Notes from the visit to the school-supplies catalogue

They want a small three-wheeled robot base for programming lessons, sold as a kit to schools and hobby makers. Pupils fix their own boards, sensors or figures on top and drive it from a tablet over Bluetooth. We expect 100 a year.

What they need:
- It is stored in a tray with 310 x 220 mm of clear floor and 90 mm of height. It weighs 450 g at most with its cells, as trays are carried full.
- It carries 0.2 kg. A pupil will also lean a hand on it: 50 N in the middle must not damage it or bend it more than 2 mm.
- It runs at 0.25 m/s or more on classroom floors, ahead and back, and crosses a 3 mm mat edge. It makes a half turn either way with the load on. Most lessons are straight runs with short turns.
- It runs on ordinary shop cells, with no charger in the classroom: 4.5 V nominal, 1.4 W at most on a level floor, six hours a set.
- Pupils will put cells in backwards and push the base along by hand. Neither may harm it.
- One switch cuts everything and can be reached while the base runs. If the tablet drops out, the base stops.
- It will be assessed to EN IEC 62115. The cell cover must need a tool, and its fastener must stay with it.
- The customer builds it with hand tools and a soldering iron.

It is used indoors, among dust and carpet fluff.

They would list it at about 90 euros, so our parts and work should stay under 45 euros.

We are a small teaching-kit workshop with the usual wood, plastics and light metal machines, printers and an electronics bench. Outside firms do moulding, sheet metal, castings, rubber, springs and circuit boards, and we buy from the hobby and fastener wholesalers.

# The design

**What the floor and the pupils ask**

I budget 330 g with cells. Adding up the pieces brings me nearer 380 g, so I size with 380 g plus the 200 g load, 5.7 N in all. The hand is the bigger case: 50 N at mid-wheelbase puts 25 N on the front wheel and 12.5 N on each rear one. With the base's own weight that is 26 N and 14 N.

**Steering with three wheels**

A single steered and driven front wheel needs a swivel, a servo and leads across a moving joint. An 80 mm wheel swung 45° would also need an opening about 70 mm wide in the deck. A small ball castor turns freely, but at a 3 mm edge a 16 mm ball needs 1.25 times its load as push. With 1.5 N on it, that is 0.032 N·m from each rear wheel, nearly all that a cheap gearmotor gives continuously. An 80 mm wheel needs 0.41 times its load, or 0.010 N·m.

So I take a large fixed idle wheel in front and two separately driven wheels behind. The price is that the front tyre slides sideways in every turn, so weight must stay off it. The cells and motors go to the rear, and I estimate 24% of the bare weight on the front tyre. With the payload centred 140 mm behind the front axle, the share is 27%.

The tray sets the outline. I use a 205 mm wheelbase, 174 mm track, 80 mm front wheel and 68 mm rear wheels. That makes 279 x 197 x 80 mm over the tyres.

**Motors for a turn, not for the straight**

At a friction of 0.8 a front tyre of bare foam would resist a loaded turn with 0.8 x 1.5 = 1.2 N at 205 mm. The rear wheels would answer over 174 mm with 1.4 N each, which is 0.048 N·m at 34 mm radius. Unloaded it would be 0.028 N·m. So the foam wears a smooth, hard band, a printed ABS ring 0.8 mm thick that is glued on. It is meant to halve the friction, but I choose the motors as if it didn't.

The common TT gearmotor at 90:1 is rated at 0.035 N·m and gives 0.07 N·m at a 0.6 A current limit. The 48:1 version is faster, but the same motor would give only about 0.037 N·m, too little to turn with the load on. At 90:1 a level run takes 80 rpm, or π x 0.068 x 80/60 = 0.28 m/s.

Each motor draws about 0.12 A on the level, so with the controller the base takes 0.26 A. Six hours then need 1.6 Ah. AAA cells hold about 1 Ah, so I use three alkaline AA cells in series.

**One flat deck**

At 100 a year a 3,000 euro mould adds 30 euros to each kit of the first year, so nothing is moulded for us. The deck is laser-cut plywood, 5 mm thick and 137 mm wide. Taking 8 GPa for the sheet, 50 N at mid-span bends it about 0.9 mm. At 3 mm it would bend about 4 mm. Acrylic at 5 mm would bend 2.3 mm and weigh about 70 g more. Aluminium at 2 mm is stiff enough but adds over 50 g.

The gearboxes hang directly under the deck: 34 mm axle height, 11.2 mm half gearbox and a 0.8 mm pad put its underside at 46 mm. The front axle then lies 6 mm below the deck. The front wheel stands in a 24 mm slot, open at the nose, with 3 mm on each side of the tyre and just over 4 mm behind it. The front wheel reaches 10 mm ahead of the deck and meets walls first, so its tyre is dense foam, cut from sheet by the laser. The ABS band takes the knock with the foam behind it, and has still to be run against a wall, as it may crack or come loose.

**Holding the front wheel**

Two printed ABS blocks sit under the prongs beside the slot. A 3 x 45 mm steel dowel lies between their blind bores, so it needs no clips. Two flanged acetal bushes carry the printed hub. Nylon spacers leave 0.8 mm of end float in all. The hand load bends the pin with 13 N x 5 mm, about 25 MPa.

Two cable ties hold each block. They need only a pair of cutters, and they pull away from the 1.2 mm of wood that is left between the inner tie holes and the slot.

**One carrier at the rear**

I could give each motor a bracket and add a separate cell box. One printed housing does all three jobs and sets both axles in line. It has a cheek for each gearbox, a bay for a bought cell holder and a pocket for the switch. Two rails run forward to two M2 bolts, which also clamp the circuit board.

The weight goes from deck to gearbox through the pads. The wheel stands 22 mm outboard of the pad's edge, so it levers the gearbox's inner side down: 14 N x 22/21.5, about 14 N. A tie round each gearbox and cheek takes this. A second tie holds the motor's collar and a third the housing's wing. ABS prints without supports if the deck face lies on the bed, the large overhangs slope at 45° and the rest are short bridges, such as the 6.8 mm over the switch.

Each rear hub sits on the output's two flats and is drawn up by an M2.5 screw. There is no outer bearing to line up. The hand load puts 14 N x 21 mm on the flats, about 30 MPa. The ribbed tyres are bought.

**Cells, current and leads**

The lid slides in a dovetail that holds three of its edges. A waisted M3 screw with a clip locks the fourth and stays on the lid. The deck shuts in the holder and the switch, so neither falls out at a cell change.

The board has a guard against reversed cells, a resettable fuse, a Bluetooth controller and two motor bridges. Pushed by hand at 1 m/s the motors could make about 12.5 V, since they run free at 0.32 m/s on 4.5 V, of which the winding loses 0.5 V. A suppressor holds the rail under 8 V. The bridges sleep at switch-on and when the link is lost. A motor that takes more than its rated 0.34 A for 5 s is shut off.

Seven leads run under the deck and none crosses a turning joint. The supply has a three-way plug and the motors two-way ones, so the supply can't go into a motor's socket. The two motor plugs are alike, and a swap there has to be caught in the first run.

**Building and repairing it**

The front end goes together in the hand, is lifted into the slot from below and is tied. Motors, holder and switch go into the housing, which is bolted and tied under the deck with the board. Then come plugs, wheels, cells and lid. To change a motor, the customer cuts its ties, draws its plug and takes off the wheel and two screws.

**Check against the notes from the visit**

- Tray: met, 279 x 197 x 80 mm.
- Mass: met on paper at 330 to 380 g; to be weighed.
- Payload of 0.2 kg: met if its centre lies at least 135 mm behind the front axle. From about 130 mm forward the front tyre bears over 28% of the weight, and if its band gripped like foam, the rear tyres, which also have to hold its side push, would slip before it slides. Four 3.4 mm holes in a 100 mm square take the load, two beside the board and two at the tail. They are clear of the housing, motors and leads, and their middle lies 171 mm behind the front axle. Ties stand up to 2.9 mm above the deck, so a flat load needs packing, and the kit has four 5 mm spacers for it, with M3 x 20 screws and nuts. The M2 bolts go in from above, as their ends would otherwise stand 5.4 mm out of the deck and could cut a leaning hand.
- 50 N: deck met by calculation, about 0.9 mm. The gearbox shells are to be tested.
- Speed: missed once the cells fall below about 4 V, which is most of a set's life; fresh ones give 0.28 m/s at 4.5 V. The board must get a step-up converter that keeps the motors at 4.2 V or more, for 0.28 x 4.2/4.5 = 0.26 m/s. That is only 4% above the need, so the six-hour test must include the converter and time the base on worn cells. Its circuit has still to be worked out: with both motors at their current limit and the cells down to 3 V it would draw 1.2 x 4.2/(0.9 x 3) = 1.9 A, and the switch and leads bear 2 A.
- Mat edge: met by calculation. With the load over the rear axle each rear wheel needs 0.034 N·m to climb and 0.005 N·m to roll, against 0.07 N·m for a moment.
- Loaded half turn: to be tested. It takes about 2 s without slip, but runs above the rated torque, so no loaded turn may last over 5 s. The base will drift as it turns, and on spent cells the motors may stall in it. The ABS band over the foam must halve the front tyre's friction, and so bring the 0.048 N·m down to 0.024 N·m, within the rating; this has to be tried on classroom floors.
- 4.5 V and 1.4 W: met, 4.5 x 0.26 = 1.2 W.
- Six hours: to be tested with ordinary cells. If the converter is 90% efficient, they give 4.2 x 0.26/0.9 = 1.2 W. At a mean 3.6 V that takes 2 Ah instead of 1.6 Ah, about all that an AA cell holds at this current. If the cells fall short, the base needs motors that draw less.
- Reversed cells, and hand pushing with the switch off: provided for, to be tested. Hand pushing with the switch on: missed until the converter is in and tested, as the motors may then feed current back into the cells. Alkaline cells charged like that can burst, so the converter must block this current, bear the suppressor's 8 V, and stay off at the 1.5 V that one reversed cell leaves. Above about 0.7 m/s the suppressor brakes the wheels.
- Switch: met. It breaks the plus lead from the cells, and its slider stands 3 mm out behind the tail.
- Stop on a lost link: to be tested, as the firmware has still to be written. The stall cut-off depends on it too.
- Cell cover: met. The EN IEC 62115 assessment is still to come.
- Hand tools and soldering iron: met if we supply the board already programmed and the plugs' leads already crimped.
- Dust: the gearbox shell is the only cover; to be tested on carpet.
- Cost: not costed. Parts and work have to be added up against the 45 euros before release. The laser-cut deck, printed pieces, stock gearmotors and bought tyres serve it.

The model that follows doesn't yet have the converter. That holds up its release, because a pupil could be hurt. The four spacers for a load, with their screws and nuts, lie loose in the kit and aren't drawn.

design.py (build123d, millimetres) builds the pieces and their assembly, and ends with product, the parts list, where each made piece names the folder of its shop programs. Its other words: bodies: what moves as one, the first standing still; joins: how the copies of a body hold; joints: a tree, each at 0 in the pose drawn; holds_by: the pair that keeps a setting, or hand, or load; flexible: thin and springy; stops: copies that meet at the end of a range; rolls: how it runs on the floor; cables: drawn only; order: each copy with the way it comes from, and how far; show: about six seconds of the product at work; along: threaded on before the wire is fixed; in_place: wound, tied or threaded where it sits; carries: the load of its use; yearly: how many are made in a year; spec: the ratings, loads, sizes and flows of such a product; drives: what moves each axis; tools: tool points with their payload. Part 1 of 2:

FILE: design.py
"""A three-wheeled plywood robot base. X runs across, Y from the large front wheel to the rear, Z up."""
from math import cos, radians, sin, sqrt, tan

from build123d import *


# Layout
WHEELBASE = 205
DECK_Z = 46  # underside of the deck
FRONT_D, FRONT_W = 80, 18
REAR_D, REAR_W, TRACK = 68, 23, 174
AXLE_D = 3  # of the front wheel
FLOAT = 0.4  # end float at each thrust face
LEAD_IN = 0.3  # at bores and shaft ends
DRILL_POINT = 118
PLAY = 0.3  # between printed pieces and what slides into them

# Deck: straight flanks that run into the nose in three arcs (radius, sweep)
DECK_T, DECK_W, WAIST_Y = 5, 137, 140
NOSE_ARCS = ((400, 15), (150, 22), (50, 38))
TAIL_Y = 226
TAIL_R = 10
SLOT_W = 24
SLOT_END, SLOT_R = 44, 3
BOLT_X, BOLT_Y, M2_CLEAR = 24.5, 114, 2.4
LOAD_X, LOAD_Y = 50, (121, 221)  # M3 holes for the pupils' own boards

# Cable ties, 2.5 mm nylon
STRAP_W, STRAP_T, TIE_HOLE = 2.5, 0.9, 3.6
TIE_HEAD, TIE_HEAD_H, TIE_HEAD_R, TIE_TAIL = 4.3, 4, 0.5, 2.6
TIE_SEAT = sqrt(TIE_HOLE**2 - STRAP_W**2) / 2  # from a hole's centre to the strap that is drawn against its wall
TIE_ROW = 12.5  # ahead of and behind the front axle
FRONT_TIE_SPAN, FRONT_TIE_RISE = 8, 0.5
REAR_TIE_Y, REAR_TIE_RISE = 190, 2  # round a gearbox and its cheek
BARREL_TIE_Y, BARREL_TIE_RISE = 173, 1  # round a motor's collar
WING_TIE_X, WING_TIE_Y, WING_TIE_SPAN = 43.5, 207, 10  # fore and aft, through a wing of the housing

# Pillow blocks
FLANGE_T, FLANGE_L, FLANGE_R, FLANGE_EDGE = 3, 32, 3.5, 0.6
BARREL_R, BARREL_EDGE = 6, 0.8
FRONT_BLOCK_X, FRONT_BLOCK_W = 19, 15
FRONT_DROP, REAR_DROP = DECK_Z - FRONT_D / 2, DECK_Z - REAR_D / 2  # axles below the deck
SLIP_BORE = 3.05  # takes a 3 mm axle

# Plain bearings
BUSH_SEAT, BUSH_D, BUSH_L, BUSH_BORE = 6, 6.08, 6, 3.1
BUSH_FLANGE_D, BUSH_FLANGE_T = 8, 1
SPACER_D, SPACER_BORE = 7, 3.2
SPACER_X = FRONT_W / 2 + BUSH_FLANGE_T + FLOAT
SPACER_T = FRONT_BLOCK_X - FRONT_BLOCK_W / 2 - SPACER_X
FRONT_AXLE_L = 45  # dowel pin ISO 2338
FRONT_BORE_DEPTH = FRONT_AXLE_L / 2 + FLOAT - (FRONT_BLOCK_X - FRONT_BLOCK_W / 2)

# Wheels
FRONT_RIM_D, FRONT_BOSS_D, FRONT_SPOKES = 56, 11, 6
TREAD_T = 0.8  # hard band over the foam
WALL, LAYER = 1.6, 0.2  # of printed pieces
RIBS, GROOVE_D, GROOVE_DEPTH = 72, 1.8, 0.6
OUTER_SHOULDER, INNER_SHOULDER = 3, 1.2
REAR_RIM_D = 48
SIDEWALL_T, CROWN_T, TYRE_STRETCH = 2, 2.4, 1.2
RIM_WALL, BEAD_RIDGE, REAR_BOSS_D = 1.4, 0.8, 11
REAR_SPOKES, SPOKE_T, SPOKE_H, WINDOW_D, WINDOW_R = 6, 1.2, 10, 13, 15
WHEEL_X = (TRACK + REAR_W) / 2  # outer face of a rear wheel

# TT gearmotors, one for each rear wheel; lengths run forward from the output
MOTOR_X = 56  # middle of a gearbox
GEARBOX_W, GEARBOX_H, GEARBOX_NOSE, GEARBOX_END = 18.8, 22.4, 11.2, 25.8
COLLAR_W, COLLAR_END, CAN_D, CAN_W, CAN_END = 17.4, 37.5, 20.2, 15.2, 53.8
OUTPUT_D, OUTPUT_FLATS, OUTPUT_REACH, OUTPUT_FLAT_L, OUTPUT_TAP_L = 5.4, 3.7, 18.3, 8, 7
MOUNT_Y, MOUNT_PITCH, PIP_Y, PIP_D = 20.6, 17.6, 11, 4
MOTOR_TAG_Y, MOTOR_TAG_PITCH, MOTOR_TAG_L = 51, 8, 2.6
GEARBOX_R, MOUNT_HOLE, PIP_L, TAB_W, TAB_T, TAB_HOLE = 5, 3.2, 2, 5, 2.5, 2.8
GEAR_D, GEAR_W, GEAR_PLAY, END_BUSH_D, END_BUSH_L = 14, 2, 0.2, 6, 1.8
MOTOR_TIE_Y, LEAD_SPAN, LEAD_LOOP = 42.5, 9.4, 4.5
M3_CLEAR, M3_FLATS = 3.4, 5.5

# A rear hub on its output
SOCKET_PLAY, SOCKET_DEPTH = 0.1, 7.6  # fits the TT gearmotor's double-D output
WHEEL_SCREW_D, WHEEL_SCREW_L, WHEEL_SCREW_GRIP, WHEEL_SCREW_CLEAR, WHEEL_SCREW_SINK_D = 2.5, 25, 20, 2.9, 5.6
REAR_BOSS_L = WHEEL_X - (MOTOR_X + OUTPUT_REACH - SOCKET_DEPTH)
WHEEL_SCREW_X = MOTOR_X + OUTPUT_REACH + WHEEL_SCREW_GRIP  # under its head

# Holder for three IEC LR6 cells, which lie fore and aft; Z from the deck's underside
HOLDER_W, HOLDER_L, HOLDER_H, HOLDER_SIDE_H, HOLDER_T = 48, 58, 15, 9, 1.3
CELL_D, CELL_L, CELL_PITCH, CRADLE_D, CRADLE_Y, CRADLE_H = 14.3, 50.3, 15, 14.7, 14, 6
CELL_X = [k * CELL_PITCH for k in (-1, 0, 1)]
CELL_Z = -HOLDER_T - CRADLE_D / 2
CONTACT_T, CONTACT_W, TAG_W, TAG_REACH, TAG_ANGLE = 0.3, 7, 2.4, 8, 40
RIVET_D, RIVET_HEAD, RIVET_H, RIVET_SINK = 2.5, 4.5, 1, 0.4
CONTACT_Y = HOLDER_L / 2 - HOLDER_T  # back of a contact
SPRING_TIP_D, SPRING_WIRE = 4.5, 0.6
SPRING_FITTED = 2 * CONTACT_Y - RIVET_H - CONTACT_T - CELL_L
RIBBON_W, RIBBON_T = 10, 0.15
# Contacts: (end, x of the middle), the rear end being 1. The cells lie head to tail; plus is at the front left.
BRIDGES = [(1, -CELL_PITCH / 2), (-1, CELL_PITCH / 2)]
ENDS = [(-1, CELL_X[0]), (1, CELL_X[2])]
MINUS_ENDS = (1, -1, 1)
WIRE_D = 1  # 26 AWG with thin insulation
LEAD_X, LEAD_Y = CELL_PITCH + TAG_REACH * cos(radians(TAG_ANGLE)), CONTACT_Y - CONTACT_T - WIRE_D / 2  # on an end contact's tag
LEAD_Z = CELL_Z + TAG_REACH * sin(radians(TAG_ANGLE))

# Housing: the cell box at the tail, a wing and a cheek for each gearmotor, and two rails to the bolts; Y as on the deck
BAY_W, BAY_L = HOLDER_W + 2 * PLAY, HOLDER_L + 2 * PLAY
BAY_Y = TAIL_Y - WALL - BAY_L / 2
BOX_W, BOX_FRONT = BAY_W + 2 * WALL, BAY_Y - BAY_L / 2 - WALL
BOX_H, LEDGE = 16.8, 1.4
WING_T, WING_FRONT, WING_REAR, WING_R, WINDOW_FRAME = 2, 169, 216, 2, 3
CHEEK_T, CHEEK_FRONT, CHEEK_REAR, NUT_WEB, GUSSET_H = 3.4, 178, 196, 1.4, 12
CHEEK_WINDOW = 10
CHEEK_X, CHEEK_H = MOTOR_X - GEARBOX_W / 2, REAR_DROP + GEARBOX_H / 2  # the face that the gearbox is screwed to
PAD_T = REAR_DROP - GEARBOX_H / 2
RAIL_W, RAIL_H, RAIL_ROOT_W, RAIL_ROOT_H, POST_D = 3, 4.4, 7, 7, 6.5
LOOM_X, LOOM_HOLE = 30.5, 3.5
# Inner faces of the two legs of each tie that goes round a gearmotor
REAR_TIE_LEGS = (CHEEK_X - CHEEK_T, MOTOR_X + GEARBOX_W / 2)
BARREL_TIE_LEGS = (MOTOR_X - COLLAR_W / 2, MOTOR_X + COLLAR_W / 2)

# Lid: it slides in a dovetail, and a captive screw locks it
LID_W, LID_T, LID_BEVEL, LID_CORNER, RIM_T, RIM_LAND = 50.8, 2, 1.6, 2, 2.4, 0.6
GRIP_W, GRIP_L, GRIP_H, GRIP_PITCH = 38, 42, 0.8, 6
EAR_D, EAR_RECESS, INSERT_D, INSERT_L = 10, 4.4, 4, 4
EAR_Y = BOX_FRONT + WALL - EAR_D / 2
BOX_SCREW_L, BOX_SCREW_THREAD, WAIST_D, CLIP_D, CLIP_T = 10, 3.4, 2.3, 6, 0.6  # the waist takes a DIN 6799 clip

# Main switch, in a pocket at the tail
SWITCH_L, SWITCH_W, SWITCH_H, SWITCH_PITCH, SWITCH_PIN_L = 12.7, 6.6, 6.4, 4.7, 3.5  # SS12D10
SLIDER_W, SLIDER_H, SWITCH_THROW = 3.8, 5, 3
SWITCH_X, SWITCH_PLAY = -34.5, 0.2
SWITCH_Y, SWITCH_Z = TAIL_Y - WALL - SWITCH_PLAY - SWITCH_H, -SWITCH_PLAY - SWITCH_W / 2  # middle of its base

# Switch board, which switches the motors; places are (across, rearward) from midway between the bolts
BOARD_W, BOARD_FRONT, BOARD_REAR, BOARD_T, BOARD_R = 56, -18, 26, 1.2, 2
JST_SIDE, JST_H, JST_MOUTH, JST_PITCH, JST_HOLE = 1.95, 4.8, 6.25, 2, 0.75  # JST PH
PLUG_SIDE, PLUG_H, PLUG_IN, PLUG_OUT = 1.3, 3.4, 4.6, 2.2
MOTOR_SOCKET_X, MOTOR_WAYS, SUPPLY_WAYS = 15, 2, 3  # the supply's plug fits no motor's socket
JST_Y = BOARD_REAR - JST_MOUTH

BELOW = (Align.CENTER, Align.CENTER, Align.MAX)
ABOVE = (Align.CENTER, Align.CENTER, Align.MIN)
REARWARD = (Align.CENTER, Align.MIN)
SIDES = (-1, 1)


def point_depth(d):
    return d / 2 / tan(radians(DRILL_POINT / 2))


def rims(part, d):
    """The round edges of diameter d."""
    return part.edges().filter_by(GeomType.CIRCLE).filter_by(lambda e: abs(2 * e.radius - d) < 1e-4)


def make_deck():
    with BuildPart() as deck:
        with BuildSketch() as plan:
            with BuildLine():
                edge = Line((DECK_W / 2, TAIL_Y), (DECK_W / 2, WAIST_Y))
                for radius, sweep in NOSE_ARCS:
                    edge = JernArc(edge @ 1, edge % 1, radius, -sweep)
                Polyline(edge @ 1, (0, (edge @ 1).Y), (0, TAIL_Y), (DECK_W / 2, TAIL_Y))
            make_face()
            mirror(about=Plane.YZ)
            fillet(plan.vertices().group_by(Axis.Y)[-1].filter_by(lambda v: abs(v.X) > 1), TAIL_R)
            RectangleRounded(SLOT_W, 2 * SLOT_END, SLOT_R, mode=Mode.SUBTRACT)
            with GridLocations(2 * FRONT_BLOCK_X, 0, 2, 1), GridLocations(FRONT_TIE_SPAN, 2 * TIE_ROW, 2, 2):
                Circle(TIE_HOLE / 2, mode=Mode.SUBTRACT)
            # The ties round a gearmotor go through a hole inboard and lie in a notch outboard
            for side in SIDES:
                for (inner, outer), y in ((REAR_TIE_LEGS, REAR_TIE_Y), (BARREL_TIE_LEGS, BARREL_TIE_Y)):
                    with Locations((side * (inner - TIE_SEAT), y)):
                        Circle(TIE_HOLE / 2, mode=Mode.SUBTRACT)
                    with Locations((side * DECK_W / 2, y)):
                        SlotCenterToCenter(DECK_W - 2 * (outer + TIE_SEAT), TIE_HOLE, mode=Mode.SUBTRACT)
                with Locations((side * WING_TIE_X, WING_TIE_Y)), GridLocations(0, WING_TIE_SPAN, 1, 2):
                    Circle(TIE_HOLE / 2, mode=Mode.SUBTRACT)
            with Locations(*[(side * LOAD_X, y) for side in SIDES for y in LOAD_Y]):
                Circle(M3_CLEAR / 2, mode=Mode.SUBTRACT)
            with Locations(*[(side * BOLT_X, BOLT_Y) for side in SIDES]):
                Circle(M2_CLEAR / 2, mode=Mode.SUBTRACT)
        extrude(amount=DECK_T)
    return deck.part


def make_front_block():
    """A flange under z = 0 with a half-round barrel along X, and holes for two ties."""
    with BuildPart() as block:
        with BuildSketch(Plane.YZ):
            with Locations((0, -FRONT_DROP)):
                Circle(BARREL_R)
                Rectangle(2 * BARREL_R, FRONT_DROP, align=REARWARD)
        extrude(amount=FRONT_BLOCK_W / 2, both=True)
        fillet(block.faces().filter_by(Axis.X).edges().filter_by(lambda e: e.center().Z < -0.1), BARREL_EDGE)
        with BuildPart() as flange:
            with BuildSketch():
                RectangleRounded(FRONT_BLOCK_W, FLANGE_L, FLANGE_R)
            extrude(amount=-FLANGE_T)
            fillet(flange.edges().group_by(Axis.Z)[0], FLANGE_EDGE)
        with GridLocations(FRONT_TIE_SPAN, 2 * TIE_ROW, 2, 2):
            Hole(TIE_HOLE / 2)
        # Blind seat; the two blocks shut the axle in between them
        with BuildSketch(Plane.XY.offset(-FRONT_DROP)):
            x, r = -FRONT_BLOCK_W / 2, SLIP_BORE / 2
            Polygon((x, 0), (x + FRONT_BORE_DEPTH + point_depth(SLIP_BORE), 0), (x + FRONT_BORE_DEPTH, r), (x + LEAD_IN, r), (x, r + LEAD_IN), align=None)
        revolve(axis=Axis((0, 0, -FRONT_DROP), (1, 0, 0)), mode=Mode.SUBTRACT)
    return block.part


def make_bush():
    """The flange stands on z = 0 and the knurled shank points down"""
    with BuildPart() as bush:
        Cylinder(BUSH_FLANGE_D / 2, BUSH_FLANGE_T, align=ABOVE)
        Cylinder(BUSH_D / 2, BUSH_L, align=BELOW)
        chamfer(rims(bush, BUSH_D).sort_by(Axis.Z)[0], LEAD_IN)
        Hole(BUSH_BORE / 2)
        chamfer(rims(bush, BUSH_BORE), LEAD_IN)
    return bush.part


def make_spacer():
    """Centres the front wheel between its blocks"""
    with BuildPart() as spacer:
        Cylinder(SPACER_D / 2, SPACER_T, align=ABOVE)
        Hole(SPACER_BORE / 2)
    return spacer.part


def make_front_hub():
    """Rim, spokes and boss inside the foam tyre"""
    with BuildPart() as hub:
        with BuildSketch() as plan:
            Circle(FRONT_RIM_D / 2)
            Circle(FRONT_RIM_D / 2 - WALL, mode=Mode.SUBTRACT)
            Circle(FRONT_BOSS_D / 2)
            with PolarLocations(0, FRONT_SPOKES):
                Rectangle(SPOKE_T, (FRONT_RIM_D - WALL) / 2, align=REARWARD)
            fillet(plan.edges().filter_by(GeomType.LINE).vertices(), WALL)
        extrude(amount=FRONT_W / 2, both=True)
        Hole(BUSH_SEAT / 2)
        chamfer(rims(hub, BUSH_SEAT) + rims(hub, FRONT_RIM_D), LEAD_IN)
    return hub.part


def make_front_tyre():
    with BuildPart() as tyre:
        Cylinder(FRONT_D / 2 - TREAD_T, FRONT_W)
        Hole((FRONT_RIM_D - TYRE_STRETCH) / 2)
    return tyre.part


def make_front_tread():
    """A smooth, hard band over the foam, which has to slide sideways in a turn"""
    with BuildPart() as tread:
        Cylinder(FRONT_D / 2, FRONT_W)
        chamfer(rims(tread, FRONT_D), LEAD_IN)
        Hole(FRONT_D / 2 - TREAD_T)
    return tread.part


def make_rear_hub():
    """A drum that is open toward the deck; z = 0 is its outer face."""
    with BuildPart() as hub:
        with BuildSketch(Plane.XZ):
            rim = REAR_RIM_D / 2
            with Locations((rim, 0)):
                Rectangle(RIM_WALL, REAR_W, align=(Align.MAX, Align.MIN))
            Rectangle(rim, WALL, align=Align.MIN)
            Rectangle(REAR_BOSS_D / 2, REAR_BOSS_L, align=Align.MIN)
            # A ridge behind each bead of the tyre
            for z in (SIDEWALL_T + BEAD_RIDGE, REAR_W - SIDEWALL_T - BEAD_RIDGE):
                Polygon((rim, z - BEAD_RIDGE), (rim + BEAD_RIDGE, z), (rim, z + BEAD_RIDGE), align=None)
        revolve(axis=Axis.Z)
        chamfer(rims(hub, REAR_RIM_D).group_by(Axis.Z)[0] + rims(hub, REAR_RIM_D).group_by(Axis.Z)[-1], LEAD_IN)
        # Spokes and windows
        with PolarLocations(0, REAR_SPOKES):
            Box(SPOKE_T, rim - RIM_WALL / 2, SPOKE_H, align=(Align.CENTER, Align.MIN, Align.MIN))
        with PolarLocations(WINDOW_R, REAR_SPOKES):
            Hole(WINDOW_D / 2)
        # Socket for the output's flats; the screw draws its floor against the shaft's end
        with BuildSketch(Plane.XY.offset(REAR_BOSS_L)):
            Circle((OUTPUT_D + SOCKET_PLAY) / 2)
            Rectangle(REAR_BOSS_D, OUTPUT_FLATS + SOCKET_PLAY, mode=Mode.INTERSECT)
        extrude(amount=-SOCKET_DEPTH, mode=Mode.SUBTRACT)
        chamfer(hub.faces().sort_by(Axis.Z)[-1].inner_wires()[0].edges(), LEAD_IN)
        Hole(WHEEL_SCREW_CLEAR / 2)
        Cylinder(WHEEL_SCREW_SINK_D / 2, WHEEL_X - WHEEL_SCREW_X, align=ABOVE, mode=Mode.SUBTRACT)
        # A slot, then a square, each one layer deep, let the printer bridge the screw's seat
        with BuildSketch(Plane.XY.offset(WHEEL_X - WHEEL_SCREW_X)):
            Circle(WHEEL_SCREW_SINK_D / 2)
            Rectangle(REAR_BOSS_D, WHEEL_SCREW_CLEAR, mode=Mode.INTERSECT)
        extrude(amount=LAYER, mode=Mode.SUBTRACT)
        Box(WHEEL_SCREW_CLEAR, WHEEL_SCREW_CLEAR, WHEEL_X - WHEEL_SCREW_X + 2 * LAYER, align=ABOVE, mode=Mode.SUBTRACT)
    return hub.part


def dovetail(play):
    """The lid's plate under z = 0, bevelled along both sides and the rear; with play, its track in the housing"""
    with BuildPart() as plate:
        with Locations((0, BOX_FRONT, 0)):
            Box(LID_W + 2 * play, TAIL_Y - WALL - PLAY + play - BOX_FRONT, LID_T, align=(Align.CENTER, Align.MIN, Align.MAX))
        chamfer(plate.edges().group_by(Axis.Z)[0].sort_by(Axis.Y)[1:], LID_BEVEL)
    return plate.part


def ear_plan():
    with BuildSketch() as plan:
        with Locations((0, EAR_Y)):
            Circle(EAR_D / 2)
            Rectangle(EAR_D, EAR_D / 2, align=REARWARD)
    return plan.sketch


def motor_wing():
    """The right wing of the housing: a pad that the gearmotor is tied against, the cheek that it is screwed to, and a rail to the bolt"""
    wall, mount, inner = BOX_W / 2, WHEELBASE - MOUNT_Y, CHEEK_X - CHEEK_T
    with BuildPart() as wing:
        with BuildSketch() as plan:
            with Locations((wall, WING_FRONT)):
                Rectangle(BARREL_TIE_LEGS[1] - wall, WING_REAR - WING_FRONT, align=Align.MIN)
            fillet(plan.vertices().group_by(Axis.X)[-1], WING_R)
        extrude(amount=-PAD_T)
        with BuildSketch():
            with Locations((wall, WING_FRONT)):
                Rectangle(CHEEK_X - wall, WING_REAR - WING_FRONT, align=Align.MIN)
        extrude(amount=-WING_T)
        # A window for the upper nut and the gearbox's tie, one to save weight, and holes for the other two ties
        with BuildSketch():
            with Locations((wall + WINDOW_FRAME, CHEEK_REAR + WINDOW_FRAME)):
                RectangleRounded(WING_TIE_X - TIE_HOLE / 2 - wall - 2 * WINDOW_FRAME, WING_REAR - CHEEK_REAR - 3 * WINDOW_FRAME, WALL / 2, align=Align.MIN)
            with Locations((inner, CHEEK_FRONT)):
                RectangleRounded(inner - wall - WINDOW_FRAME, CHEEK_REAR - WALL - CHEEK_FRONT, WALL / 2, align=(Align.MAX, Align.MIN))
            with Locations((BARREL_TIE_LEGS[0] - TIE_SEAT, BARREL_TIE_Y)):
                Circle(TIE_HOLE / 2)
            with Locations((WING_TIE_X, WING_TIE_Y)), GridLocations(0, WING_TIE_SPAN, 1, 2):
                Circle(TIE_HOLE / 2)
        extrude(amount=-WING_T, mode=Mode.SUBTRACT)
        # Cheek and gusset; the cell leads are threaded through the gusset
        with BuildSketch(Plane.YZ.offset(CHEEK_X)) as cheek:
            with Locations((CHEEK_FRONT, 0)):
                Rectangle(CHEEK_REAR - CHEEK_FRONT, CHEEK_H, align=(Align.MIN, Align.MAX))
            fillet(cheek.vertices().group_by(Axis.Y)[0].sort_by(Axis.X)[0], WALL)
            with Locations(((CHEEK_FRONT + CHEEK_REAR) / 2, -REAR_DROP)):
                RegularPolygon(CHEEK_WINDOW / 2, 4, mode=Mode.SUBTRACT)
        extrude(amount=-CHEEK_T)
        with BuildSketch(Plane.XZ.offset(-CHEEK_REAR)):
            Polygon((wall, 0), (wall, -GUSSET_H), (inner, -CHEEK_H), (inner, 0), align=None)
            with Locations((LOOM_X, -WING_T - LOOM_HOLE / 2)):
                Rectangle(LOOM_HOLE, LOOM_HOLE, mode=Mode.SUBTRACT)
        extrude(amount=WALL)
        # The TT gearmotor's hole pattern; open pockets keep the lock nuts from turning
        with BuildSketch(Plane.YZ.offset(CHEEK_X)):
            with Locations((mount, -REAR_DROP - MOUNT_PITCH / 2)):
                Circle(M3_CLEAR / 2 + NUT_WEB)
        extrude(amount=-NUT_WEB)
        with BuildSketch(Plane.YZ.offset(CHEEK_X)):
            with Locations((mount, -REAR_DROP)), GridLocations(0, MOUNT_PITCH, 1, 2):
                Circle(M3_CLEAR / 2)
        extrude(amount=-NUT_WEB, mode=Mode.SUBTRACT)
        with BuildSketch(Plane.YZ.offset(CHEEK_X - NUT_WEB)):
            with Locations((mount, -REAR_DROP)), GridLocations(0, MOUNT_PITCH, 1, 2):
                RegularPolygon((M3_FLATS + PLAY) / 2, 6, major_radius=False)
            with Locations((mount, 0)):
                Rectangle(M3_FLATS - 2 * PLAY, M3_FLATS)
        extrude(amount=NUT_WEB - CHEEK_T, mode=Mode.SUBTRACT)
        # The rail sets the housing square on the deck, and carries the board
        with BuildSketch():
            Polygon((wall - RAIL_W, BOLT_Y), (wall, BOLT_Y), (wall, BOX_FRONT), (wall - RAIL_ROOT_W, BOX_FRONT), align=None)
            with Locations((BOLT_X, BOLT_Y)):
                Circle(POST_D / 2)
                Circle(M2_CLEAR / 2, mode=Mode.SUBTRACT)
        extrude(amount=-RAIL_H)
        with BuildSketch(Plane.YZ.offset(wall)):
            Polygon((BOLT_Y + BOARD_REAR + PLAY, -RAIL_H), (BOX_FRONT, -RAIL_ROOT_H), (BOX_FRONT, -RAIL_H), align=None)
        extrude(amount=-RAIL_W)
    return wing.part


def make_housing():
    """One carrier for both gearmotors, the cell holder, the switch and the board; it hangs under z = 0"""
    wall, rim, top = BOX_W / 2, LID_W / 2 + PLAY + RIM_T, BOX_H + LID_T + RIM_LAND
    with BuildPart() as housing:
        # Cell box, which flares to take the lid's track
        with BuildSketch(Plane.XZ.offset(-BOX_FRONT)):
            Polygon((0, 0), (0, -top), (rim, -top), (rim, WALL - BOX_H), (wall, WALL - BOX_H + rim - wall), (wall, 0), align=None)
            mirror(about=Plane.YZ)
        extrude(amount=BOX_FRONT - TAIL_Y)
        chamfer(housing.faces().sort_by(Axis.Z)[0].edges().filter_by(lambda e: e.center().Y > BOX_FRONT + 1), RIM_LAND)
        with Locations((0, 0, -BOX_H)):
            add(dovetail(PLAY), mode=Mode.SUBTRACT)
        extrude(housing.faces().filter_by(Axis.Z).filter_by(lambda f: abs(f.center().Z + BOX_H + LID_T) < 1e-4), amount=-RIM_LAND, mode=Mode.SUBTRACT)
        # The holder goes in from the deck's side, and the deck shuts it in against a sloping ledge at each end
        with BuildSketch(Plane.YZ):
            end, seat = BAY_L / 2, HOLDER_H - PLAY
            half = [(end, 0), (end, -seat), (end - LEDGE, -seat - LEDGE), (end - LEDGE, -BOX_H)]
            Polygon(*[(BAY_Y - y, z) for y, z in half], *[(BAY_Y + y, z) for y, z in reversed(half)], align=None)
        extrude(amount=BAY_W / 2, both=True, mode=Mode.SUBTRACT)
        with Locations(*[(end * (BAY_W + WALL) / 2, BAY_Y + end * LEAD_Y, 0) for end, _ in ENDS]):
            Box(WALL, 2 * WIRE_D, WIRE_D - LEAD_Z, align=BELOW, mode=Mode.SUBTRACT)
        wing = motor_wing()
        add([wing, wing.mirror(Plane.YZ)])
        # Ear for the lid's screw; its recess is open to the front, so that the undone screw and its clip slide out with the lid
        extrude(ear_plan(), amount=-BOX_H)
        with BuildSketch(Plane.XY.offset(-BOX_H)):
            with Locations((0, EAR_Y)):
                Circle(CLIP_D / 2 + PLAY)
                Rectangle(CLIP_D + 2 * PLAY, EAR_D, align=(Align.CENTER, Align.MAX))
        extrude(amount=EAR_RECESS, mode=Mode.SUBTRACT)
        with Locations((0, EAR_Y, EAR_RECESS - BOX_H)):
            Cylinder(INSERT_D / 2, INSERT_L + WALL, align=ABOVE, mode=Mode.SUBTRACT)
            Cone(INSERT_D / 2 + LEAD_IN, INSERT_D / 2, LEAD_IN, align=ABOVE, mode=Mode.SUBTRACT)
        # Pocket for the switch, which the deck shuts too, with notches for its slider and its pins
        pocket = (SWITCH_L + 2 * SWITCH_PLAY, SWITCH_H + 2 * SWITCH_PLAY, SWITCH_W + 2 * SWITCH_PLAY)
        with Locations((-wall, TAIL_Y, 0)):
            Box(pocket[0] / 2 + WALL - SWITCH_X - wall, TAIL_Y - WING_REAR, pocket[2] + WALL, align=Align.MAX)
        with Locations((SWITCH_X, SWITCH_Y + SWITCH_H / 2, 0)):
            Box(*pocket, align=BELOW, mode=Mode.SUBTRACT)
            Box(SLIDER_W + SWITCH_THROW + 4 * PLAY, SWITCH_H, SLIDER_W / 2 + 2 * PLAY - SWITCH_Z, align=(Align.CENTER, Align.MIN, Align.MAX), mode=Mode.SUBTRACT)
            Box(2 * SWITCH_PITCH + WALL, SWITCH_H / 2 + SWITCH_PIN_L + WIRE_D, WALL - SWITCH_Z, align=(Align.CENTER, Align.MAX, Align.MAX), mode=Mode.SUBTRACT)
    return housing.part


def make_lid():
    """Its bevelled edges lie under the housing's rim on three sides, and its screw holds the fourth"""
    with BuildPart() as lid:
        add(dovetail(0))
        # The rear corners lead it into its track
        with Locations(*[(side * LID_W / 2, TAIL_Y - WALL - PLAY, 0) for side in SIDES]):
            Box(2 * LID_CORNER, 2 * LID_CORNER, LID_T, rotation=(0, 0, 45), align=BELOW, mode=Mode.SUBTRACT)
        extrude(ear_plan(), amount=-LID_T)
        with Locations((0, EAR_Y)):
            Hole(M3_CLEAR / 2)
        # A sunk panel with ribs for the thumb
        with BuildSketch(Plane.XY.offset(-LID_T)):
            with Locations((0, BAY_Y)):
                RectangleRounded(GRIP_W, GRIP_L, LID_CORNER)
                with GridLocations(0, GRIP_PITCH, 1, 4):
                    Rectangle(GRIP_W, WALL, mode=Mode.SUBTRACT)
        extrude(amount=GRIP_H, mode=Mode.SUBTRACT)
    return lid.part


def make_switch_board():
    """Controller, radio and motor bridges. The parts stand on top; it is fitted face down, so its -Y is rearward"""
    with BuildPart() as board:
        with BuildSketch():
            with Locations((0, -BOARD_REAR)):
                RectangleRounded(BOARD_W, BOARD_REAR - BOARD_FRONT, BOARD_R, align=REARWARD)
            with GridLocations(2 * BOLT_X, 0, 2, 1):
                Circle(M2_CLEAR / 2, mode=Mode.SUBTRACT)
            for x, ways in ((-MOTOR_SOCKET_X, MOTOR_WAYS), (0, SUPPLY_WAYS), (MOTOR_SOCKET_X, MOTOR_WAYS)):
                with Locations((x, -JST_Y)), GridLocations(JST_PITCH, 0, ways, 1):
                    Circle(JST_HOLE / 2, mode=Mode.SUBTRACT)
        extrude(amount=BOARD_T)
    return board.part


# Bought parts


def tie_head(tail=0):
    """Ratchet head under z = 0; the strap is cut off flush unless a tail is given."""
    with BuildPart() as head:
        with BuildSketch():
            RectangleRounded(TIE_HEAD, TIE_HEAD, TIE_HEAD_R)
        extrude(amount=-TIE_HEAD_H, taper=3)
        fillet(head.edges().group_by(Axis.Z)[0], TIE_HEAD_R / 2)
        if tail:
            with BuildSketch(Plane.XZ):
                end = -TIE_HEAD_H - tail
                Polygon((-STRAP_T / 2, -1), (-STRAP_T / 2, end), (STRAP_T / 2, end + STRAP_T / 2), (STRAP_T / 2, -1), align=None)
            extrude(amount=STRAP_W / 2, both=True)
    return head.part


def cross_tie(span, flange, tail=0):
    """A closed tie through the deck (above z = 0) and a flange, its head under the leg at -X."""
    half = span / 2 - TIE_SEAT
    with BuildPart() as tie:
        with BuildSketch(Plane.XZ):
            for out, mode in ((STRAP_T, Mode.ADD), (0, Mode.SUBTRACT)):
                with Locations((0, -flange)):
                    Rectangle(2 * (half + out), flange + DECK_T, align=REARWARD, mode=mode)
                with Locations((0, -flange), (0, DECK_T)):
                    Ellipse(half + out, FRONT_TIE_RISE + out, mode=mode)
        extrude(amount=STRAP_W / 2, both=True)
        with Locations((-half - STRAP_T / 2, 0, -flange)):
            add(tie_head(tail))
    return tie.part


def make_front_tie():
    return cross_tie(FRONT_TIE_SPAN, FLANGE_T, TIE_TAIL)


def make_wing_tie():
    return cross_tie(WING_TIE_SPAN, WING_T)


def make_rear_tie():
    """Over the deck and round a gearbox and its cheek; x = 0 is midway between its legs."""
    half = (REAR_TIE_LEGS[1] - REAR_TIE_LEGS[0]) / 2
    with BuildPart() as tie:
        with BuildSketch(Plane.XZ) as loop:
            for out, mode in ((STRAP_T, Mode.ADD), (0, Mode.SUBTRACT)):
                with Locations((0, DECK_T)):
                    Rectangle(2 * (half + out), DECK_T + CHEEK_H + out, align=(Align.CENTER, Align.MAX), mode=mode)
                    Ellipse(half + out, REAR_TIE_RISE + out, mode=mode)
            fillet(loop.vertices().group_by(Axis.Y)[0], STRAP_T)
        extrude(amount=STRAP_W / 2, both=True)
        with Locations((TIE_HEAD - half, 0, -CHEEK_H)):
            add(tie_head())
    return tie.part


def make_barrel_tie():
    """Over the deck and round a motor's collar."""
    with BuildPart() as tie:
        for out, mode in ((STRAP_T, Mode.ADD), (0, Mode.SUBTRACT)):
            with BuildSketch(Plane.XZ):
                with Locations((0, -REAR_DROP)):
                    Circle(GEARBOX_H / 2 + out)
                    Rectangle(COLLAR_W + 2 * out, 2 * GEARBOX_H, mode=Mode.INTERSECT)
                    Rectangle(COLLAR_W + 2 * out, REAR_DROP + DECK_T, align=REARWARD)
                with Locations((0, DECK_T)):
                    Ellipse(COLLAR_W / 2 + out, BARREL_TIE_RISE + out)
            extrude(amount=STRAP_W / 2, both=True, mode=mode)
        with Locations((0, 0, -CHEEK_H)):
            add(tie_head())
    return tie.part


def make_motor_tie():
    """Holds both leads on the motor's can, so that no pull reaches its tags"""
    with BuildPart() as tie:
        for out, mode in ((STRAP_T, Mode.ADD), (0, Mode.SUBTRACT)):
            with BuildSketch(Plane.XZ):
                Circle(CAN_D / 2 + out)
                with Locations((-WIRE_D / 2, 0)):
                    Rectangle(CAN_W + WIRE_D + 2 * out, 2 * CAN_D, mode=Mode.INTERSECT)
            extrude(amount=STRAP_W / 2, both=True, mode=mode)
        with Locations(Location((-CAN_W / 2 - WIRE_D, 0, 0), (0, 90, 0))):
            add(tie_head())
    return tie.part


def make_rear_tyre():
    """A ribbed model tyre, hollow behind its tread; z = 0 is its outer face."""
    with BuildPart() as tyre:
        Cylinder(REAR_D / 2, REAR_W, align=ABOVE)
        fillet(rims(tyre, REAR_D).sort_by(Axis.Z)[0], OUTER_SHOULDER)
        fillet(rims(tyre, REAR_D).sort_by(Axis.Z)[-1], INNER_SHOULDER)
        with BuildSketch():
            with PolarLocations(REAR_D / 2 + GROOVE_D / 2 - GROOVE_DEPTH, RIBS):
                Circle(GROOVE_D / 2)
        extrude(amount=REAR_W, mode=Mode.SUBTRACT)
        with BuildPart(mode=Mode.SUBTRACT) as room:
            with Locations((0, 0, REAR_W / 2)):
                Cylinder(REAR_D / 2 - CROWN_T, REAR_W - 2 * SIDEWALL_T)
                fillet(rims(room, REAR_D - 2 * CROWN_T), SIDEWALL_T)
                Cylinder((REAR_RIM_D - TYRE_STRETCH) / 2, REAR_W)
    return tyre.part


def make_gearbox():
    """The output points to +X from the origin and the motor to -Y"""
    with BuildPart() as case:
        with BuildSketch(Plane.YZ) as side:
            with Locations((-GEARBOX_END, 0)):
                Rectangle(GEARBOX_END + GEARBOX_NOSE, GEARBOX_H, align=(Align.MIN, Align.CENTER))
            fillet(side.vertices().group_by(Axis.X)[-1], GEARBOX_R)
            Circle((OUTPUT_D + GEAR_PLAY) / 2, mode=Mode.SUBTRACT)
            with Locations((-MOUNT_Y, 0)), GridLocations(0, MOUNT_PITCH, 1, 2):
                Circle(MOUNT_HOLE / 2, mode=Mode.SUBTRACT)
        extrude(amount=GEARBOX_W / 2, both=True)
        with BuildSketch(Plane.YZ):
            with Locations((GEARBOX_NOSE + TAB_W / 2, 0)):
                Rectangle(TAB_W, TAB_W)
                Circle(TAB_HOLE / 2, mode=Mode.SUBTRACT)
        extrude(amount=TAB_T / 2, both=True)
        with BuildSketch(Plane.XZ.offset(GEARBOX_END)):
            Circle(GEARBOX_H / 2)
            Rectangle(COLLAR_W, GEARBOX_H, mode=Mode.INTERSECT)
        extrude(amount=COLLAR_END - GEARBOX_END)
        with BuildSketch(Plane.YZ.offset(GEARBOX_W / 2)):
            with Locations((-PIP_Y, 0)):
                Circle(PIP_D / 2)
        extrude(amount=PIP_L)
        # Room for the output gear
        Cylinder(GEAR_D / 2 + GEAR_PLAY, GEAR_W + 2 * GEAR_PLAY, rotation=(0, 90, 0), mode=Mode.SUBTRACT)
    return case.part


def make_gearbox_motor():
    """The 130-size motor with its two tags"""
    with BuildPart() as motor:
        with BuildSketch(Plane.XZ.offset(COLLAR_END)):
            Circle(CAN_D / 2)
            Rectangle(CAN_W, CAN_D, mode=Mode.INTERSECT)
        extrude(amount=CAN_END - COLLAR_END)
        fillet(motor.edges().group_by(Axis.Y)[0], 0.8)
        with BuildSketch(Plane.XZ.offset(CAN_END)):
            Circle(END_BUSH_D / 2)
        extrude(amount=END_BUSH_L)
        with Locations(*[(-CAN_W / 2, -MOTOR_TAG_Y, side * MOTOR_TAG_PITCH / 2) for side in SIDES]):
            Box(MOTOR_TAG_L, 2, 0.4, align=(Align.MAX, Align.CENTER, Align.CENTER))
    return motor.part


def make_gearbox_output():
    """A steel shaft that runs in both walls of the gearbox; its end is a double-D, tapped for the wheel's screw"""
    with BuildPart() as output:
        with BuildSketch(Plane.YZ.offset(OUTPUT_REACH)):
            Circle(OUTPUT_D / 2)
        extrude(amount=-OUTPUT_REACH - GEARBOX_W / 2)
        Cylinder(GEAR_D / 2, GEAR_W, rotation=(0, 90, 0))
        with Locations(*[(OUTPUT_REACH - OUTPUT_FLAT_L / 2, 0, side * (OUTPUT_FLATS + OUTPUT_D) / 2) for side in SIDES]):
            Box(OUTPUT_FLAT_L, OUTPUT_D, OUTPUT_D, mode=Mode.SUBTRACT)
        with Locations(Plane.YZ.offset(OUTPUT_REACH)):
            Hole(WHEEL_SCREW_D / 2, OUTPUT_TAP_L)
    return output.part


def make_capacitor():
    """A ceramic disc beside the motor, its legs on the two tags"""
    x, leg = -CAN_W / 2 - 1.2, MOTOR_TAG_PITCH / 2 - 0.45
    with BuildPart() as capacitor:
        with Locations((x, 4 - MOTOR_TAG_Y, 0)):
            Cylinder(2.1, 2, rotation=(0, 90, 0))
        fillet(capacitor.edges().filter_by(GeomType.CIRCLE), 0.7)
        for side in SIDES:
            with BuildLine() as path:
                FilletPolyline((x, -0.8 - MOTOR_TAG_Y, side * leg), (x, 1.6 - MOTOR_TAG_Y, side * leg), (x, 3.8 - MOTOR_TAG_Y, side * 0.8), radius=1)
            with BuildSketch(Plane(path.line @ 0, z_dir=path.line % 0)):
                Circle(0.25)
            sweep()
    return capacitor.part


def make_switch_body():
    with BuildPart() as body:
        Box(SWITCH_L, SWITCH_W, SWITCH_H, align=ABOVE)
        with Locations((0, 0, SWITCH_H)):
            Box(SLIDER_W + SWITCH_THROW, SLIDER_W + 0.2, 1, align=BELOW, mode=Mode.SUBTRACT)
        with Locations((0, 0, SWITCH_H - 0.5)):
            Box(SWITCH_L - 1, SWITCH_W - 1, 2.2, align=BELOW, mode=Mode.SUBTRACT)
        with GridLocations(SWITCH_PITCH, 0, 3, 1):
            Box(0.6, 1.2, SWITCH_PIN_L, align=BELOW)
    return body.part


def make_switch_slider():
    with BuildPart() as slider:
        with Locations((0, 0, SWITCH_H - 0.6)):
            Box(SWITCH_L - SWITCH_THROW - 1.4, SWITCH_W - 1.2, 2, align=BELOW)
            Box(SLIDER_W, SLIDER_W, SLIDER_H + 0.6, align=ABOVE)
        chamfer(slider.edges().group_by(Axis.Z)[-1], 0.4)
    return slider.part


def jst_socket(ways):
    """Side entry, its mouth toward -Y, with a slot for the plug's key"""
    row = (ways - 1) * JST_PITCH
    with BuildPart() as socket:
        with Locations((0, -JST_MOUTH, 0)):
            Box(row + 2 * JST_SIDE, JST_MOUTH + 1.35, JST_H, align=(Align.CENTER, Align.MIN, Align.MIN))
        with BuildSketch(Plane.XZ.offset(JST_MOUTH)):
            with Locations((0, JST_H / 2)):
                Rectangle(row + 2 * PLUG_SIDE, PLUG_H)
                Rectangle(1.2, JST_H, align=REARWARD)
        extrude(amount=-PLUG_IN, mode=Mode.SUBTRACT)
        with GridLocations(JST_PITCH, 0, ways, 1):
            Box(0.5, 0.5, 3.4, align=BELOW)
    return socket.part


def jst_plug(ways):
    row = (ways - 1) * JST_PITCH
    with BuildPart() as plug:
        with BuildSketch(Plane.XZ.offset(JST_MOUTH)):
            with Locations((0, JST_H / 2)):
                Rectangle(row + 2 * PLUG_SIDE + 0.06, PLUG_H)  # friction lock
                Rectangle(1, JST_H / 2 - 0.2, align=REARWARD)
        extrude(amount=-PLUG_IN)
        with Locations((0, -JST_MOUTH, JST_H / 2)):
            Box(row + 2 * JST_SIDE - 0.1, PLUG_OUT, JST_H - 0.3, align=(Align.CENTER, Align.MAX, Align.CENTER))
    return plug.part


def make_motor_socket():
    return jst_socket(MOTOR_WAYS)


def make_motor_plug():
    return jst_plug(MOTOR_WAYS)


def make_supply_socket():
    return jst_socket(SUPPLY_WAYS)


def make_supply_plug():
    return jst_plug(SUPPLY_WAYS)


def make_cell_holder():
    """An open tray under z = 0; it is sold with its contacts and springs riveted to the end walls"""
    with BuildPart() as holder:
        Box(HOLDER_W, HOLDER_L, HOLDER_H, align=BELOW)
        with Locations((0, 0, -HOLDER_T)):
            Box(HOLDER_W - 2 * HOLDER_T, 2 * CONTACT_Y, HOLDER_H, align=BELOW, mode=Mode.SUBTRACT)
        with Locations((0, 0, -HOLDER_SIDE_H)):
            Box(HOLDER_W, 2 * CRADLE_Y, HOLDER_H, align=BELOW, mode=Mode.SUBTRACT)
        for end, _ in ENDS:
            with BuildSketch(Plane.XZ.offset(end * CRADLE_Y)):
                Rectangle(HOLDER_W, CRADLE_H, align=(Align.CENTER, Align.MAX))
                with Locations(*[(x, CELL_Z) for x in CELL_X]):
                    Circle(CRADLE_D / 2 - 0.1, mode=Mode.SUBTRACT)
            extrude(amount=end * HOLDER_T)
            with Locations(*[Plane((x, end * HOLDER_L / 2, CELL_Z), z_dir=(0, end, 0)) for x in CELL_X]):
                CounterBoreHole(RIVET_D / 2, RIVET_HEAD / 2, RIVET_SINK, HOLDER_T)
            with Locations((end * (HOLDER_W - HOLDER_T) / 2, end * (CONTACT_Y - WIRE_D), LEAD_Z)):
                Box(HOLDER_T, 2 * WIRE_D, 2 * WIRE_D, mode=Mode.SUBTRACT)
    return holder.part


def rivet():
    """Goes through the holder's end wall, which lies under z = 0, and has a head on each side; a cell's plus bears on the inner one"""
    with BuildPart() as stud:
        Cylinder(RIVET_HEAD / 2, RIVET_H, align=ABOVE)
        Cylinder(RIVET_D / 2, HOLDER_T, align=BELOW)
        with Locations((0, 0, -HOLDER_T)):
            Cylinder(RIVET_HEAD / 2, RIVET_SINK, align=ABOVE)
    return stud.part


def make_bridge_contact():
    """Joins one cell's plus to the next one's spring"""
    with BuildPart() as contact:
        with BuildSketch():
            SlotCenterToCenter(CELL_PITCH, CONTACT_W)
        extrude(amount=CONTACT_T)
        with GridLocations(CELL_PITCH, 0, 2, 1):
            add(rivet())
    return contact.part


def make_end_contact():
    """The holder's lead is fast to its tag"""
    with BuildPart() as contact:
        with BuildSketch():
            Circle(CONTACT_W / 2)
            with PolarLocations(TAG_REACH / 2, 1, TAG_ANGLE):
                SlotCenterToCenter(TAG_REACH, TAG_W)
        extrude(amount=CONTACT_T)
        add(rivet())
    return contact.part


def make_cell_spring():
    """Conical, 8 long when free; it presses on a cell's minus with 5 N and is drawn at its fitted length"""
    with BuildPart() as spring:
        Cone(CONTACT_W / 2, SPRING_TIP_D / 2, SPRING_FITTED, align=ABOVE)
        Cone(CONTACT_W / 2 - SPRING_WIRE, SPRING_TIP_D / 2 - SPRING_WIRE, SPRING_FITTED, align=ABOVE, mode=Mode.SUBTRACT)
    return spring.part


def make_ribbon():
    """Stuck to the holder's floor at one end, it runs behind all three cells and lifts them out; its tail lies folded under the lid"""
    x = HOLDER_W / 2 - HOLDER_T - RIBBON_T
    with BuildPart() as ribbon:
        with BuildSketch(Plane.XZ):
            with Locations((0, CELL_Z)):
                RectangleRounded(2 * x, CRADLE_D, CELL_D / 2)
                RectangleRounded(2 * (x - RIBBON_T), CRADLE_D - 2 * RIBBON_T, CELL_D / 2 - RIBBON_T, mode=Mode.SUBTRACT)
                Rectangle(2 * x, CRADLE_D, align=Align.MAX, mode=Mode.SUBTRACT)
                Rectangle(2 * x, CRADLE_D, align=(Align.MAX, Align.MIN), mode=Mode.SUBTRACT)
            with Locations((0, -HOLDER_T)):
                Rectangle(x, RIBBON_T, align=Align.MAX)
        extrude(amount=RIBBON_W / 2, both=True)
    return ribbon.part


def make_cell():
    with BuildPart() as cell:
        Cylinder(CELL_D / 2, CELL_L - 1.2, align=ABOVE)
        fillet(cell.edges().filter_by(GeomType.CIRCLE), 0.4)
        Cylinder(2.55, CELL_L, align=ABOVE)
    return cell.part


def make_front_axle():
    with BuildPart() as pin:
        Cylinder(AXLE_D / 2, FRONT_AXLE_L, align=ABOVE)
        chamfer(rims(pin, AXLE_D), LEAD_IN)
    return pin.part


def pan_screw(d, length, head_d, head_h):
    with BuildPart() as screw:
        Cylinder(head_d / 2, head_h, align=ABOVE)
        fillet(screw.edges().sort_by(Axis.Z)[-1], head_h / 2)
        with Locations((0, 0, head_h)):
            for angle in (0, 90):
                Box(head_d / 2, d / 5, head_h / 2, rotation=(0, 0, angle), align=BELOW, mode=Mode.SUBTRACT)
        Cylinder(d / 2, length, align=BELOW)
        chamfer(screw.edges().sort_by(Axis.Z)[0], d / 8)
    return screw.part


def hex_nut(d, flats, height):
    with BuildPart() as nut:
        Cylinder(flats / sqrt(3), height, align=ABOVE)
        chamfer(nut.edges().filter_by(GeomType.CIRCLE), flats / 15)
        with BuildSketch():
            RegularPolygon(flats / 2, 6, major_radius=False)
        extrude(amount=height, mode=Mode.INTERSECT)
        Hole(d / 2)
    return nut.part


def make_deck_bolt():
    return pan_screw(2, 16, 4, 1.6)


def make_deck_nut():
    return hex_nut(2, 4, 1.6)


def make_motor_screw():
    return pan_screw(3, 25, 5.6, 2.4)


def make_motor_nut():
    with BuildPart() as nut:
        add(hex_nut(3, M3_FLATS, 2.4))
        with Locations((0, 0, 2.4)):
            Cone(2.6, 2.2, 1.6, align=ABOVE)  # collar with the nylon ring
        Hole(1.5)
    return nut.part


def make_wheel_screw():
    return pan_screw(WHEEL_SCREW_D, WHEEL_SCREW_L, 5, 2.1)


def make_box_screw():
    """A captive screw: the clip rides on its waist, and its thread can't pass the clip"""
    with BuildPart() as screw:
        add(pan_screw(3, BOX_SCREW_L, 5.6, 2.4))
        with BuildSketch():
            Circle(2)
            Circle(WAIST_D / 2, mode=Mode.SUBTRACT)
        extrude(amount=BOX_SCREW_THREAD - BOX_SCREW_L, mode=Mode.SUBTRACT)
    return screw.part


def make_screw_clip():
    with BuildPart() as clip:
        with BuildSketch():
            Circle(CLIP_D / 2)
            Circle(WAIST_D / 2, mode=Mode.SUBTRACT)
            Rectangle(0.85 * WAIST_D, CLIP_D, align=REARWARD, mode=Mode.SUBTRACT)
        extrude(amount=CLIP_T)
    return clip.part


def make_insert():
    with BuildPart() as insert:
        Cylinder(INSERT_D / 2, INSERT_L, align=BELOW)
        Hole(1.5)
    return insert.part


# Places


def across(x, y, z, way):
    """A piece's +Z along X, the way given, and its +Y down."""
    return Location(Plane((x, y, z), x_dir=(0, -way, 0), z_dir=(way, 0, 0)))


def below(x, y, z):
    """A point whose height is given from the deck's underside."""
    return [x, y, DECK_Z + z]


def hanging(x, y, z):
    """A piece face down under the deck."""
    return Location(tuple(below(x, y, z)), (180, 0, 0))


def under_deck(side, x, y, turn=0):
    """A piece under the deck, its +X outward."""
    return Location((side * x, y, DECK_Z), (0, 0, turn if side > 0 else turn + 180))


def on_motor(side, ahead=0):
    """A part of a gearmotor, its +X outward; the left one is the right one turned over."""
    return Location((side * MOTOR_X, WHEELBASE - ahead, REAR_Z), (0, 0 if side > 0 else 180, 0))


def in_holder(end, x, inset=0):
    """A piece on a cell's axis, its +Z pointing inward from an end wall."""
    return Location(Plane(below(x, BAY_Y + end * (CONTACT_Y - inset), CELL_Z), x_dir=(end, 0, 0), z_dir=(0, -end, 0)))


def at_switch(shift=0):
    return Location(tuple(below(SWITCH_X + shift, SWITCH_Y, SWITCH_Z)), (-90, 0, 0))

FRONT_Z, REAR_Z, BOARD_FACE = FRONT_D / 2, REAR_D / 2, -RAIL_H - BOARD_T
MOUNT_Z = [REAR_Z + side * MOUNT_PITCH / 2 for side in SIDES]

if __name__ == "__main__":
    deck, front_block, bush, spacer = make_deck(), make_front_block(), make_bush(), make_spacer()
    front_axle, front_hub, front_tyre, front_tread = make_front_axle(), make_front_hub(), make_front_tyre(), make_front_tread()
    rear_hub, rear_tyre, wheel_screw = make_rear_hub(), make_rear_tyre(), make_wheel_screw()
    front_tie, rear_tie, barrel_tie, wing_tie, motor_tie = make_front_tie(), make_rear_tie(), make_barrel_tie(), make_wing_tie(), make_motor_tie()
    housing, lid, insert, box_screw, screw_clip = make_housing(), make_lid(), make_insert(), make_box_screw(), make_screw_clip()
    deck_bolt, deck_nut, motor_screw, motor_nut = make_deck_bolt(), make_deck_nut(), make_motor_screw(), make_motor_nut()
    gearbox, gearbox_motor, gearbox_output, capacitor = make_gearbox(), make_gearbox_motor(), make_gearbox_output(), make_capacitor()
    cell_holder, bridge_contact, end_contact, cell_spring = make_cell_holder(), make_bridge_contact(), make_end_contact(), make_cell_spring()
    cell, ribbon = make_cell(), make_ribbon()
    switch_board, switch_body, switch_slider = make_switch_board(), make_switch_body(), make_switch_slider()
    motor_socket, motor_plug, supply_socket, supply_plug = make_motor_socket(), make_motor_plug(), make_supply_socket(), make_supply_plug()
    assembly = Compound(children=[
        Location((0, 0, DECK_Z)) * deck,  # Deck-1
        *[under_deck(s, FRONT_BLOCK_X, 0) * front_block for s in SIDES],  # Front block
        *[under_deck(s, FRONT_BLOCK_X, row * TIE_ROW) * front_tie for s in SIDES for row in SIDES],  # Front tie
        across(-FRONT_AXLE_L / 2, 0, FRONT_Z, 1) * front_axle,  # Front axle-1
        *[across(s * SPACER_X, 0, FRONT_Z, s) * spacer for s in SIDES],  # Spacer
        across(0, 0, FRONT_Z, 1) * front_hub,  # Front hub-1
        across(0, 0, FRONT_Z, 1) * front_tyre,  # Front tyre-1
        across(0, 0, FRONT_Z, 1) * front_tread,  # Front tread-1
        *[across(s * FRONT_W / 2, 0, FRONT_Z, s) * bush for s in SIDES],  # Bush
        *[under_deck(s, sum(REAR_TIE_LEGS) / 2, REAR_TIE_Y) * rear_tie for s in SIDES],  # Rear tie
        *[under_deck(s, MOTOR_X, BARREL_TIE_Y) * barrel_tie for s in SIDES],  # Barrel tie
        *[under_deck(s, WING_TIE_X, WING_TIE_Y, 90 * s) * wing_tie for s in SIDES],  # Wing tie
        *[across(s * WHEEL_X, WHEELBASE, REAR_Z, -s) * rear_hub for s in SIDES],  # Rear hub
        *[across(s * WHEEL_X, WHEELBASE, REAR_Z, -s) * rear_tyre for s in SIDES],  # Rear tyre
        *[across(s * WHEEL_SCREW_X, WHEELBASE, REAR_Z, s) * wheel_screw for s in SIDES],  # Wheel screw
        *[on_motor(s) * gearbox for s in SIDES],  # Gearbox
        *[on_motor(s) * gearbox_motor for s in SIDES],  # Gearbox motor
        *[on_motor(s) * gearbox_output for s in SIDES],  # Gearbox output
        *[on_motor(s) * capacitor for s in SIDES],  # Capacitor
        *[on_motor(s, MOTOR_TIE_Y) * motor_tie for s in SIDES],  # Motor tie
        *[across(s * (CHEEK_X + GEARBOX_W), WHEELBASE - MOUNT_Y, z, s) * motor_screw for s in SIDES for z in MOUNT_Z],  # Motor screw
        *[across(s * (CHEEK_X - NUT_WEB), WHEELBASE - MOUNT_Y, z, -s) * motor_nut for s in SIDES for z in MOUNT_Z],  # Motor nut
        Location((0, 0, DECK_Z)) * housing,  # Housing-1
        *[Location((s * BOLT_X, BOLT_Y, DECK_Z + DECK_T)) * deck_bolt for s in SIDES],  # Deck bolt
        *[hanging(s * BOLT_X, BOLT_Y, BOARD_FACE) * deck_nut for s in SIDES],  # Deck nut
        Location((0, BAY_Y, DECK_Z)) * cell_holder,  # Cell holder-1
        *[in_holder(end, x) * bridge_contact for end, x in BRIDGES],  # Bridge contact
        *[in_holder(end, x) * end_contact for end, x in ENDS],  # End contact
        *[in_holder(end, x, CONTACT_T) * cell_spring for end, x in zip(MINUS_ENDS, CELL_X)],  # Cell spring
        *[in_holder(end, x, CONTACT_T + SPRING_FITTED) * cell for end, x in zip(MINUS_ENDS, CELL_X)],  # Cell
        Location((0, BAY_Y, DECK_Z)) * ribbon,  # Ribbon-1
        at_switch() * switch_body,  # Switch body-1
        at_switch(-SWITCH_THROW / 2) * switch_slider,  # Switch slider-1
        hanging(0, BOLT_Y, -RAIL_H) * switch_board,  # Switch board-1
        *[hanging(s * MOTOR_SOCKET_X, BOLT_Y + JST_Y, BOARD_FACE) * motor_socket for s in SIDES],  # Motor socket
        *[hanging(s * MOTOR_SOCKET_X, BOLT_Y + JST_Y, BOARD_FACE) * motor_plug for s in SIDES],  # Motor plug
        hanging(0, BOLT_Y + JST_Y, BOARD_FACE) * supply_socket,  # Supply socket-1
        hanging(0, BOLT_Y + JST_Y, BOARD_FACE) * supply_plug,  # Supply plug-1
        Location((0, 0, DECK_Z - BOX_H)) * lid,  # Lid-1
        hanging(0, EAR_Y, EAR_RECESS - BOX_H) * insert,  # Insert-1
        hanging(0, EAR_Y, -BOX_H - LID_T) * box_screw,  # Box screw-1
        Location((0, EAR_Y, DECK_Z - BOX_H)) * screw_clip,  # Screw clip-1
    ])

GREEN, BLACK, RED = "#9dbb9b plastic", "black plastic", "red plastic"
GEARMOTOR = "TT DC gear motor 3-6 V, 90:1, one steel output shaft"
HOLDER = "battery holder 3 x AA, riveted contacts, with leads"
SWITCH = "slide switch SS12D10 2 A"
TIE = {"bought": "cable tie 2.5 x 150, trimmed", "material": "PA6", "finish": BLACK, "flexible": True}
JST = {"material": "PA6", "finish": "white plastic"}
LEFT, RIGHT, FRONT, REAR, DOWN, UP = [-1, 0, 0], [1, 0, 0], [0, -1, 0], [0, 1, 0], [0, 0, -1], [0, 0, 1]
DRIVEN = [(1, "left wheel", LEFT, RIGHT), (2, "right wheel", RIGHT, LEFT)]  # copy, joint, outward, inward
PLUG_Y, PLUG_Z = BOLT_Y + BOARD_REAR + PLUG_OUT, BOARD_FACE - JST_H / 2
PIN_Y = SWITCH_Y - SWITCH_PIN_L


def copies(name, count):
    return [f"{name}-{k + 1}" for k in range(count)]


def put(what, way=None, travel=20):
    step = {"put": what if isinstance(what, list) else [what]}
    return {**step, "from": way, "travel": travel} if way else step


def lead(finish, *points):
    """A wire under the deck, through points (x, y, z, direction)."""
    return {"d": WIRE_D, "finish": finish, "through": [["frame", below(x, y, z), way] for x, y, z, way in points]}


def from_holder(end, x):
    """From an end contact's tag, out through the side of the box, and round to run along it at x."""
    y = BAY_Y + end * LEAD_Y
    return [(end * LEAD_X, y, LEAD_Z, [end, 0, 0]), (end * BOX_W / 2, y, LEAD_Z, [end, 0, 0]), (x, y - end * (abs(x) - BOX_W / 2), LEAD_Z, [0, -end, 0])]


def to_supply(side, x):
    """Forward through the gusset at x, and under the rail to the supply's plug."""
    return [(x, CHEEK_REAR, LEAD_Z, FRONT), (x, WING_FRONT, LEAD_Z, FRONT), (side * BOLT_X, EAR_Y - EAR_D / 4, PLUG_Z - 2 * WIRE_D, [-side, -0.6, 0]),
            (side * JST_PITCH, PLUG_Y, PLUG_Z, FRONT)]


def motor_lead(side, pin, finish):
    """From the plug, under the rail, round a loop that leaves slack to pull it, and under the tie to one of the motor's tags."""
    x, y, z = MOTOR_X - (CAN_W + WIRE_D) / 2, WHEELBASE - MOTOR_TIE_Y + STRAP_W / 2, pin * side * LEAD_SPAN / 2 - REAR_DROP
    return lead(finish, (side * MOTOR_SOCKET_X + pin * JST_PITCH / 2, PLUG_Y, PLUG_Z, REAR), (side * (x - 2 * LEAD_LOOP), y, z, REAR),
                (side * (x - LEAD_LOOP), y + LEAD_LOOP, z, [side, 0, 0]), (side * x, y, z, FRONT), (side * x, WHEELBASE - MOTOR_TAG_Y, z, FRONT))


product = {
    "name": "Three-wheeled plywood robot base",
    "yearly": 100,  # a small workshop's kit
    "pieces": {
        "Deck": {"folder": "deck", "material": "plywood", "finish": "maple"},  # birch, with the cut edges left scorched
        "Front block": {"folder": "front_block", "material": "ABS", "finish": GREEN},
        "Bush": {"folder": "bush", "material": "acetal (POM)", "finish": "white plastic"},
        "Spacer": {"folder": "spacer", "material": "PA6", "finish": "white plastic"},
        "Front hub": {"folder": "front_hub", "material": "ABS", "finish": GREEN},
        "Front tyre": {"folder": "front_tyre", "material": "foam", "finish": "#2e3134 rubber"},  # dense EVA
        "Front tread": {"folder": "front_tread", "material": "ABS", "finish": BLACK},
        "Rear hub": {"folder": "rear_hub", "material": "ABS", "finish": BLACK},
        "Housing": {"folder": "housing", "material": "ABS", "finish": GREEN},
        "Lid": {"folder": "lid", "material": "ABS", "finish": GREEN},
        "Switch board": {"folder": "switch_board", "material": "FR4", "finish": "green plastic"},
        "Rear tyre": {"bought": "ribbed model tyre 68 x 23 for a 48 rim", "material": "rubber NR", "finish": "black rubber", "grams": 19},
        "Front axle": {"bought": "ISO2338 3x45"},
        "Front tie": TIE, "Rear tie": TIE, "Barrel tie": TIE, "Wing tie": TIE, "Motor tie": TIE,
        "Gearbox": {"bought": GEARMOTOR, "material": "ABS", "finish": "#2f6fc4 plastic", "grams": 11},
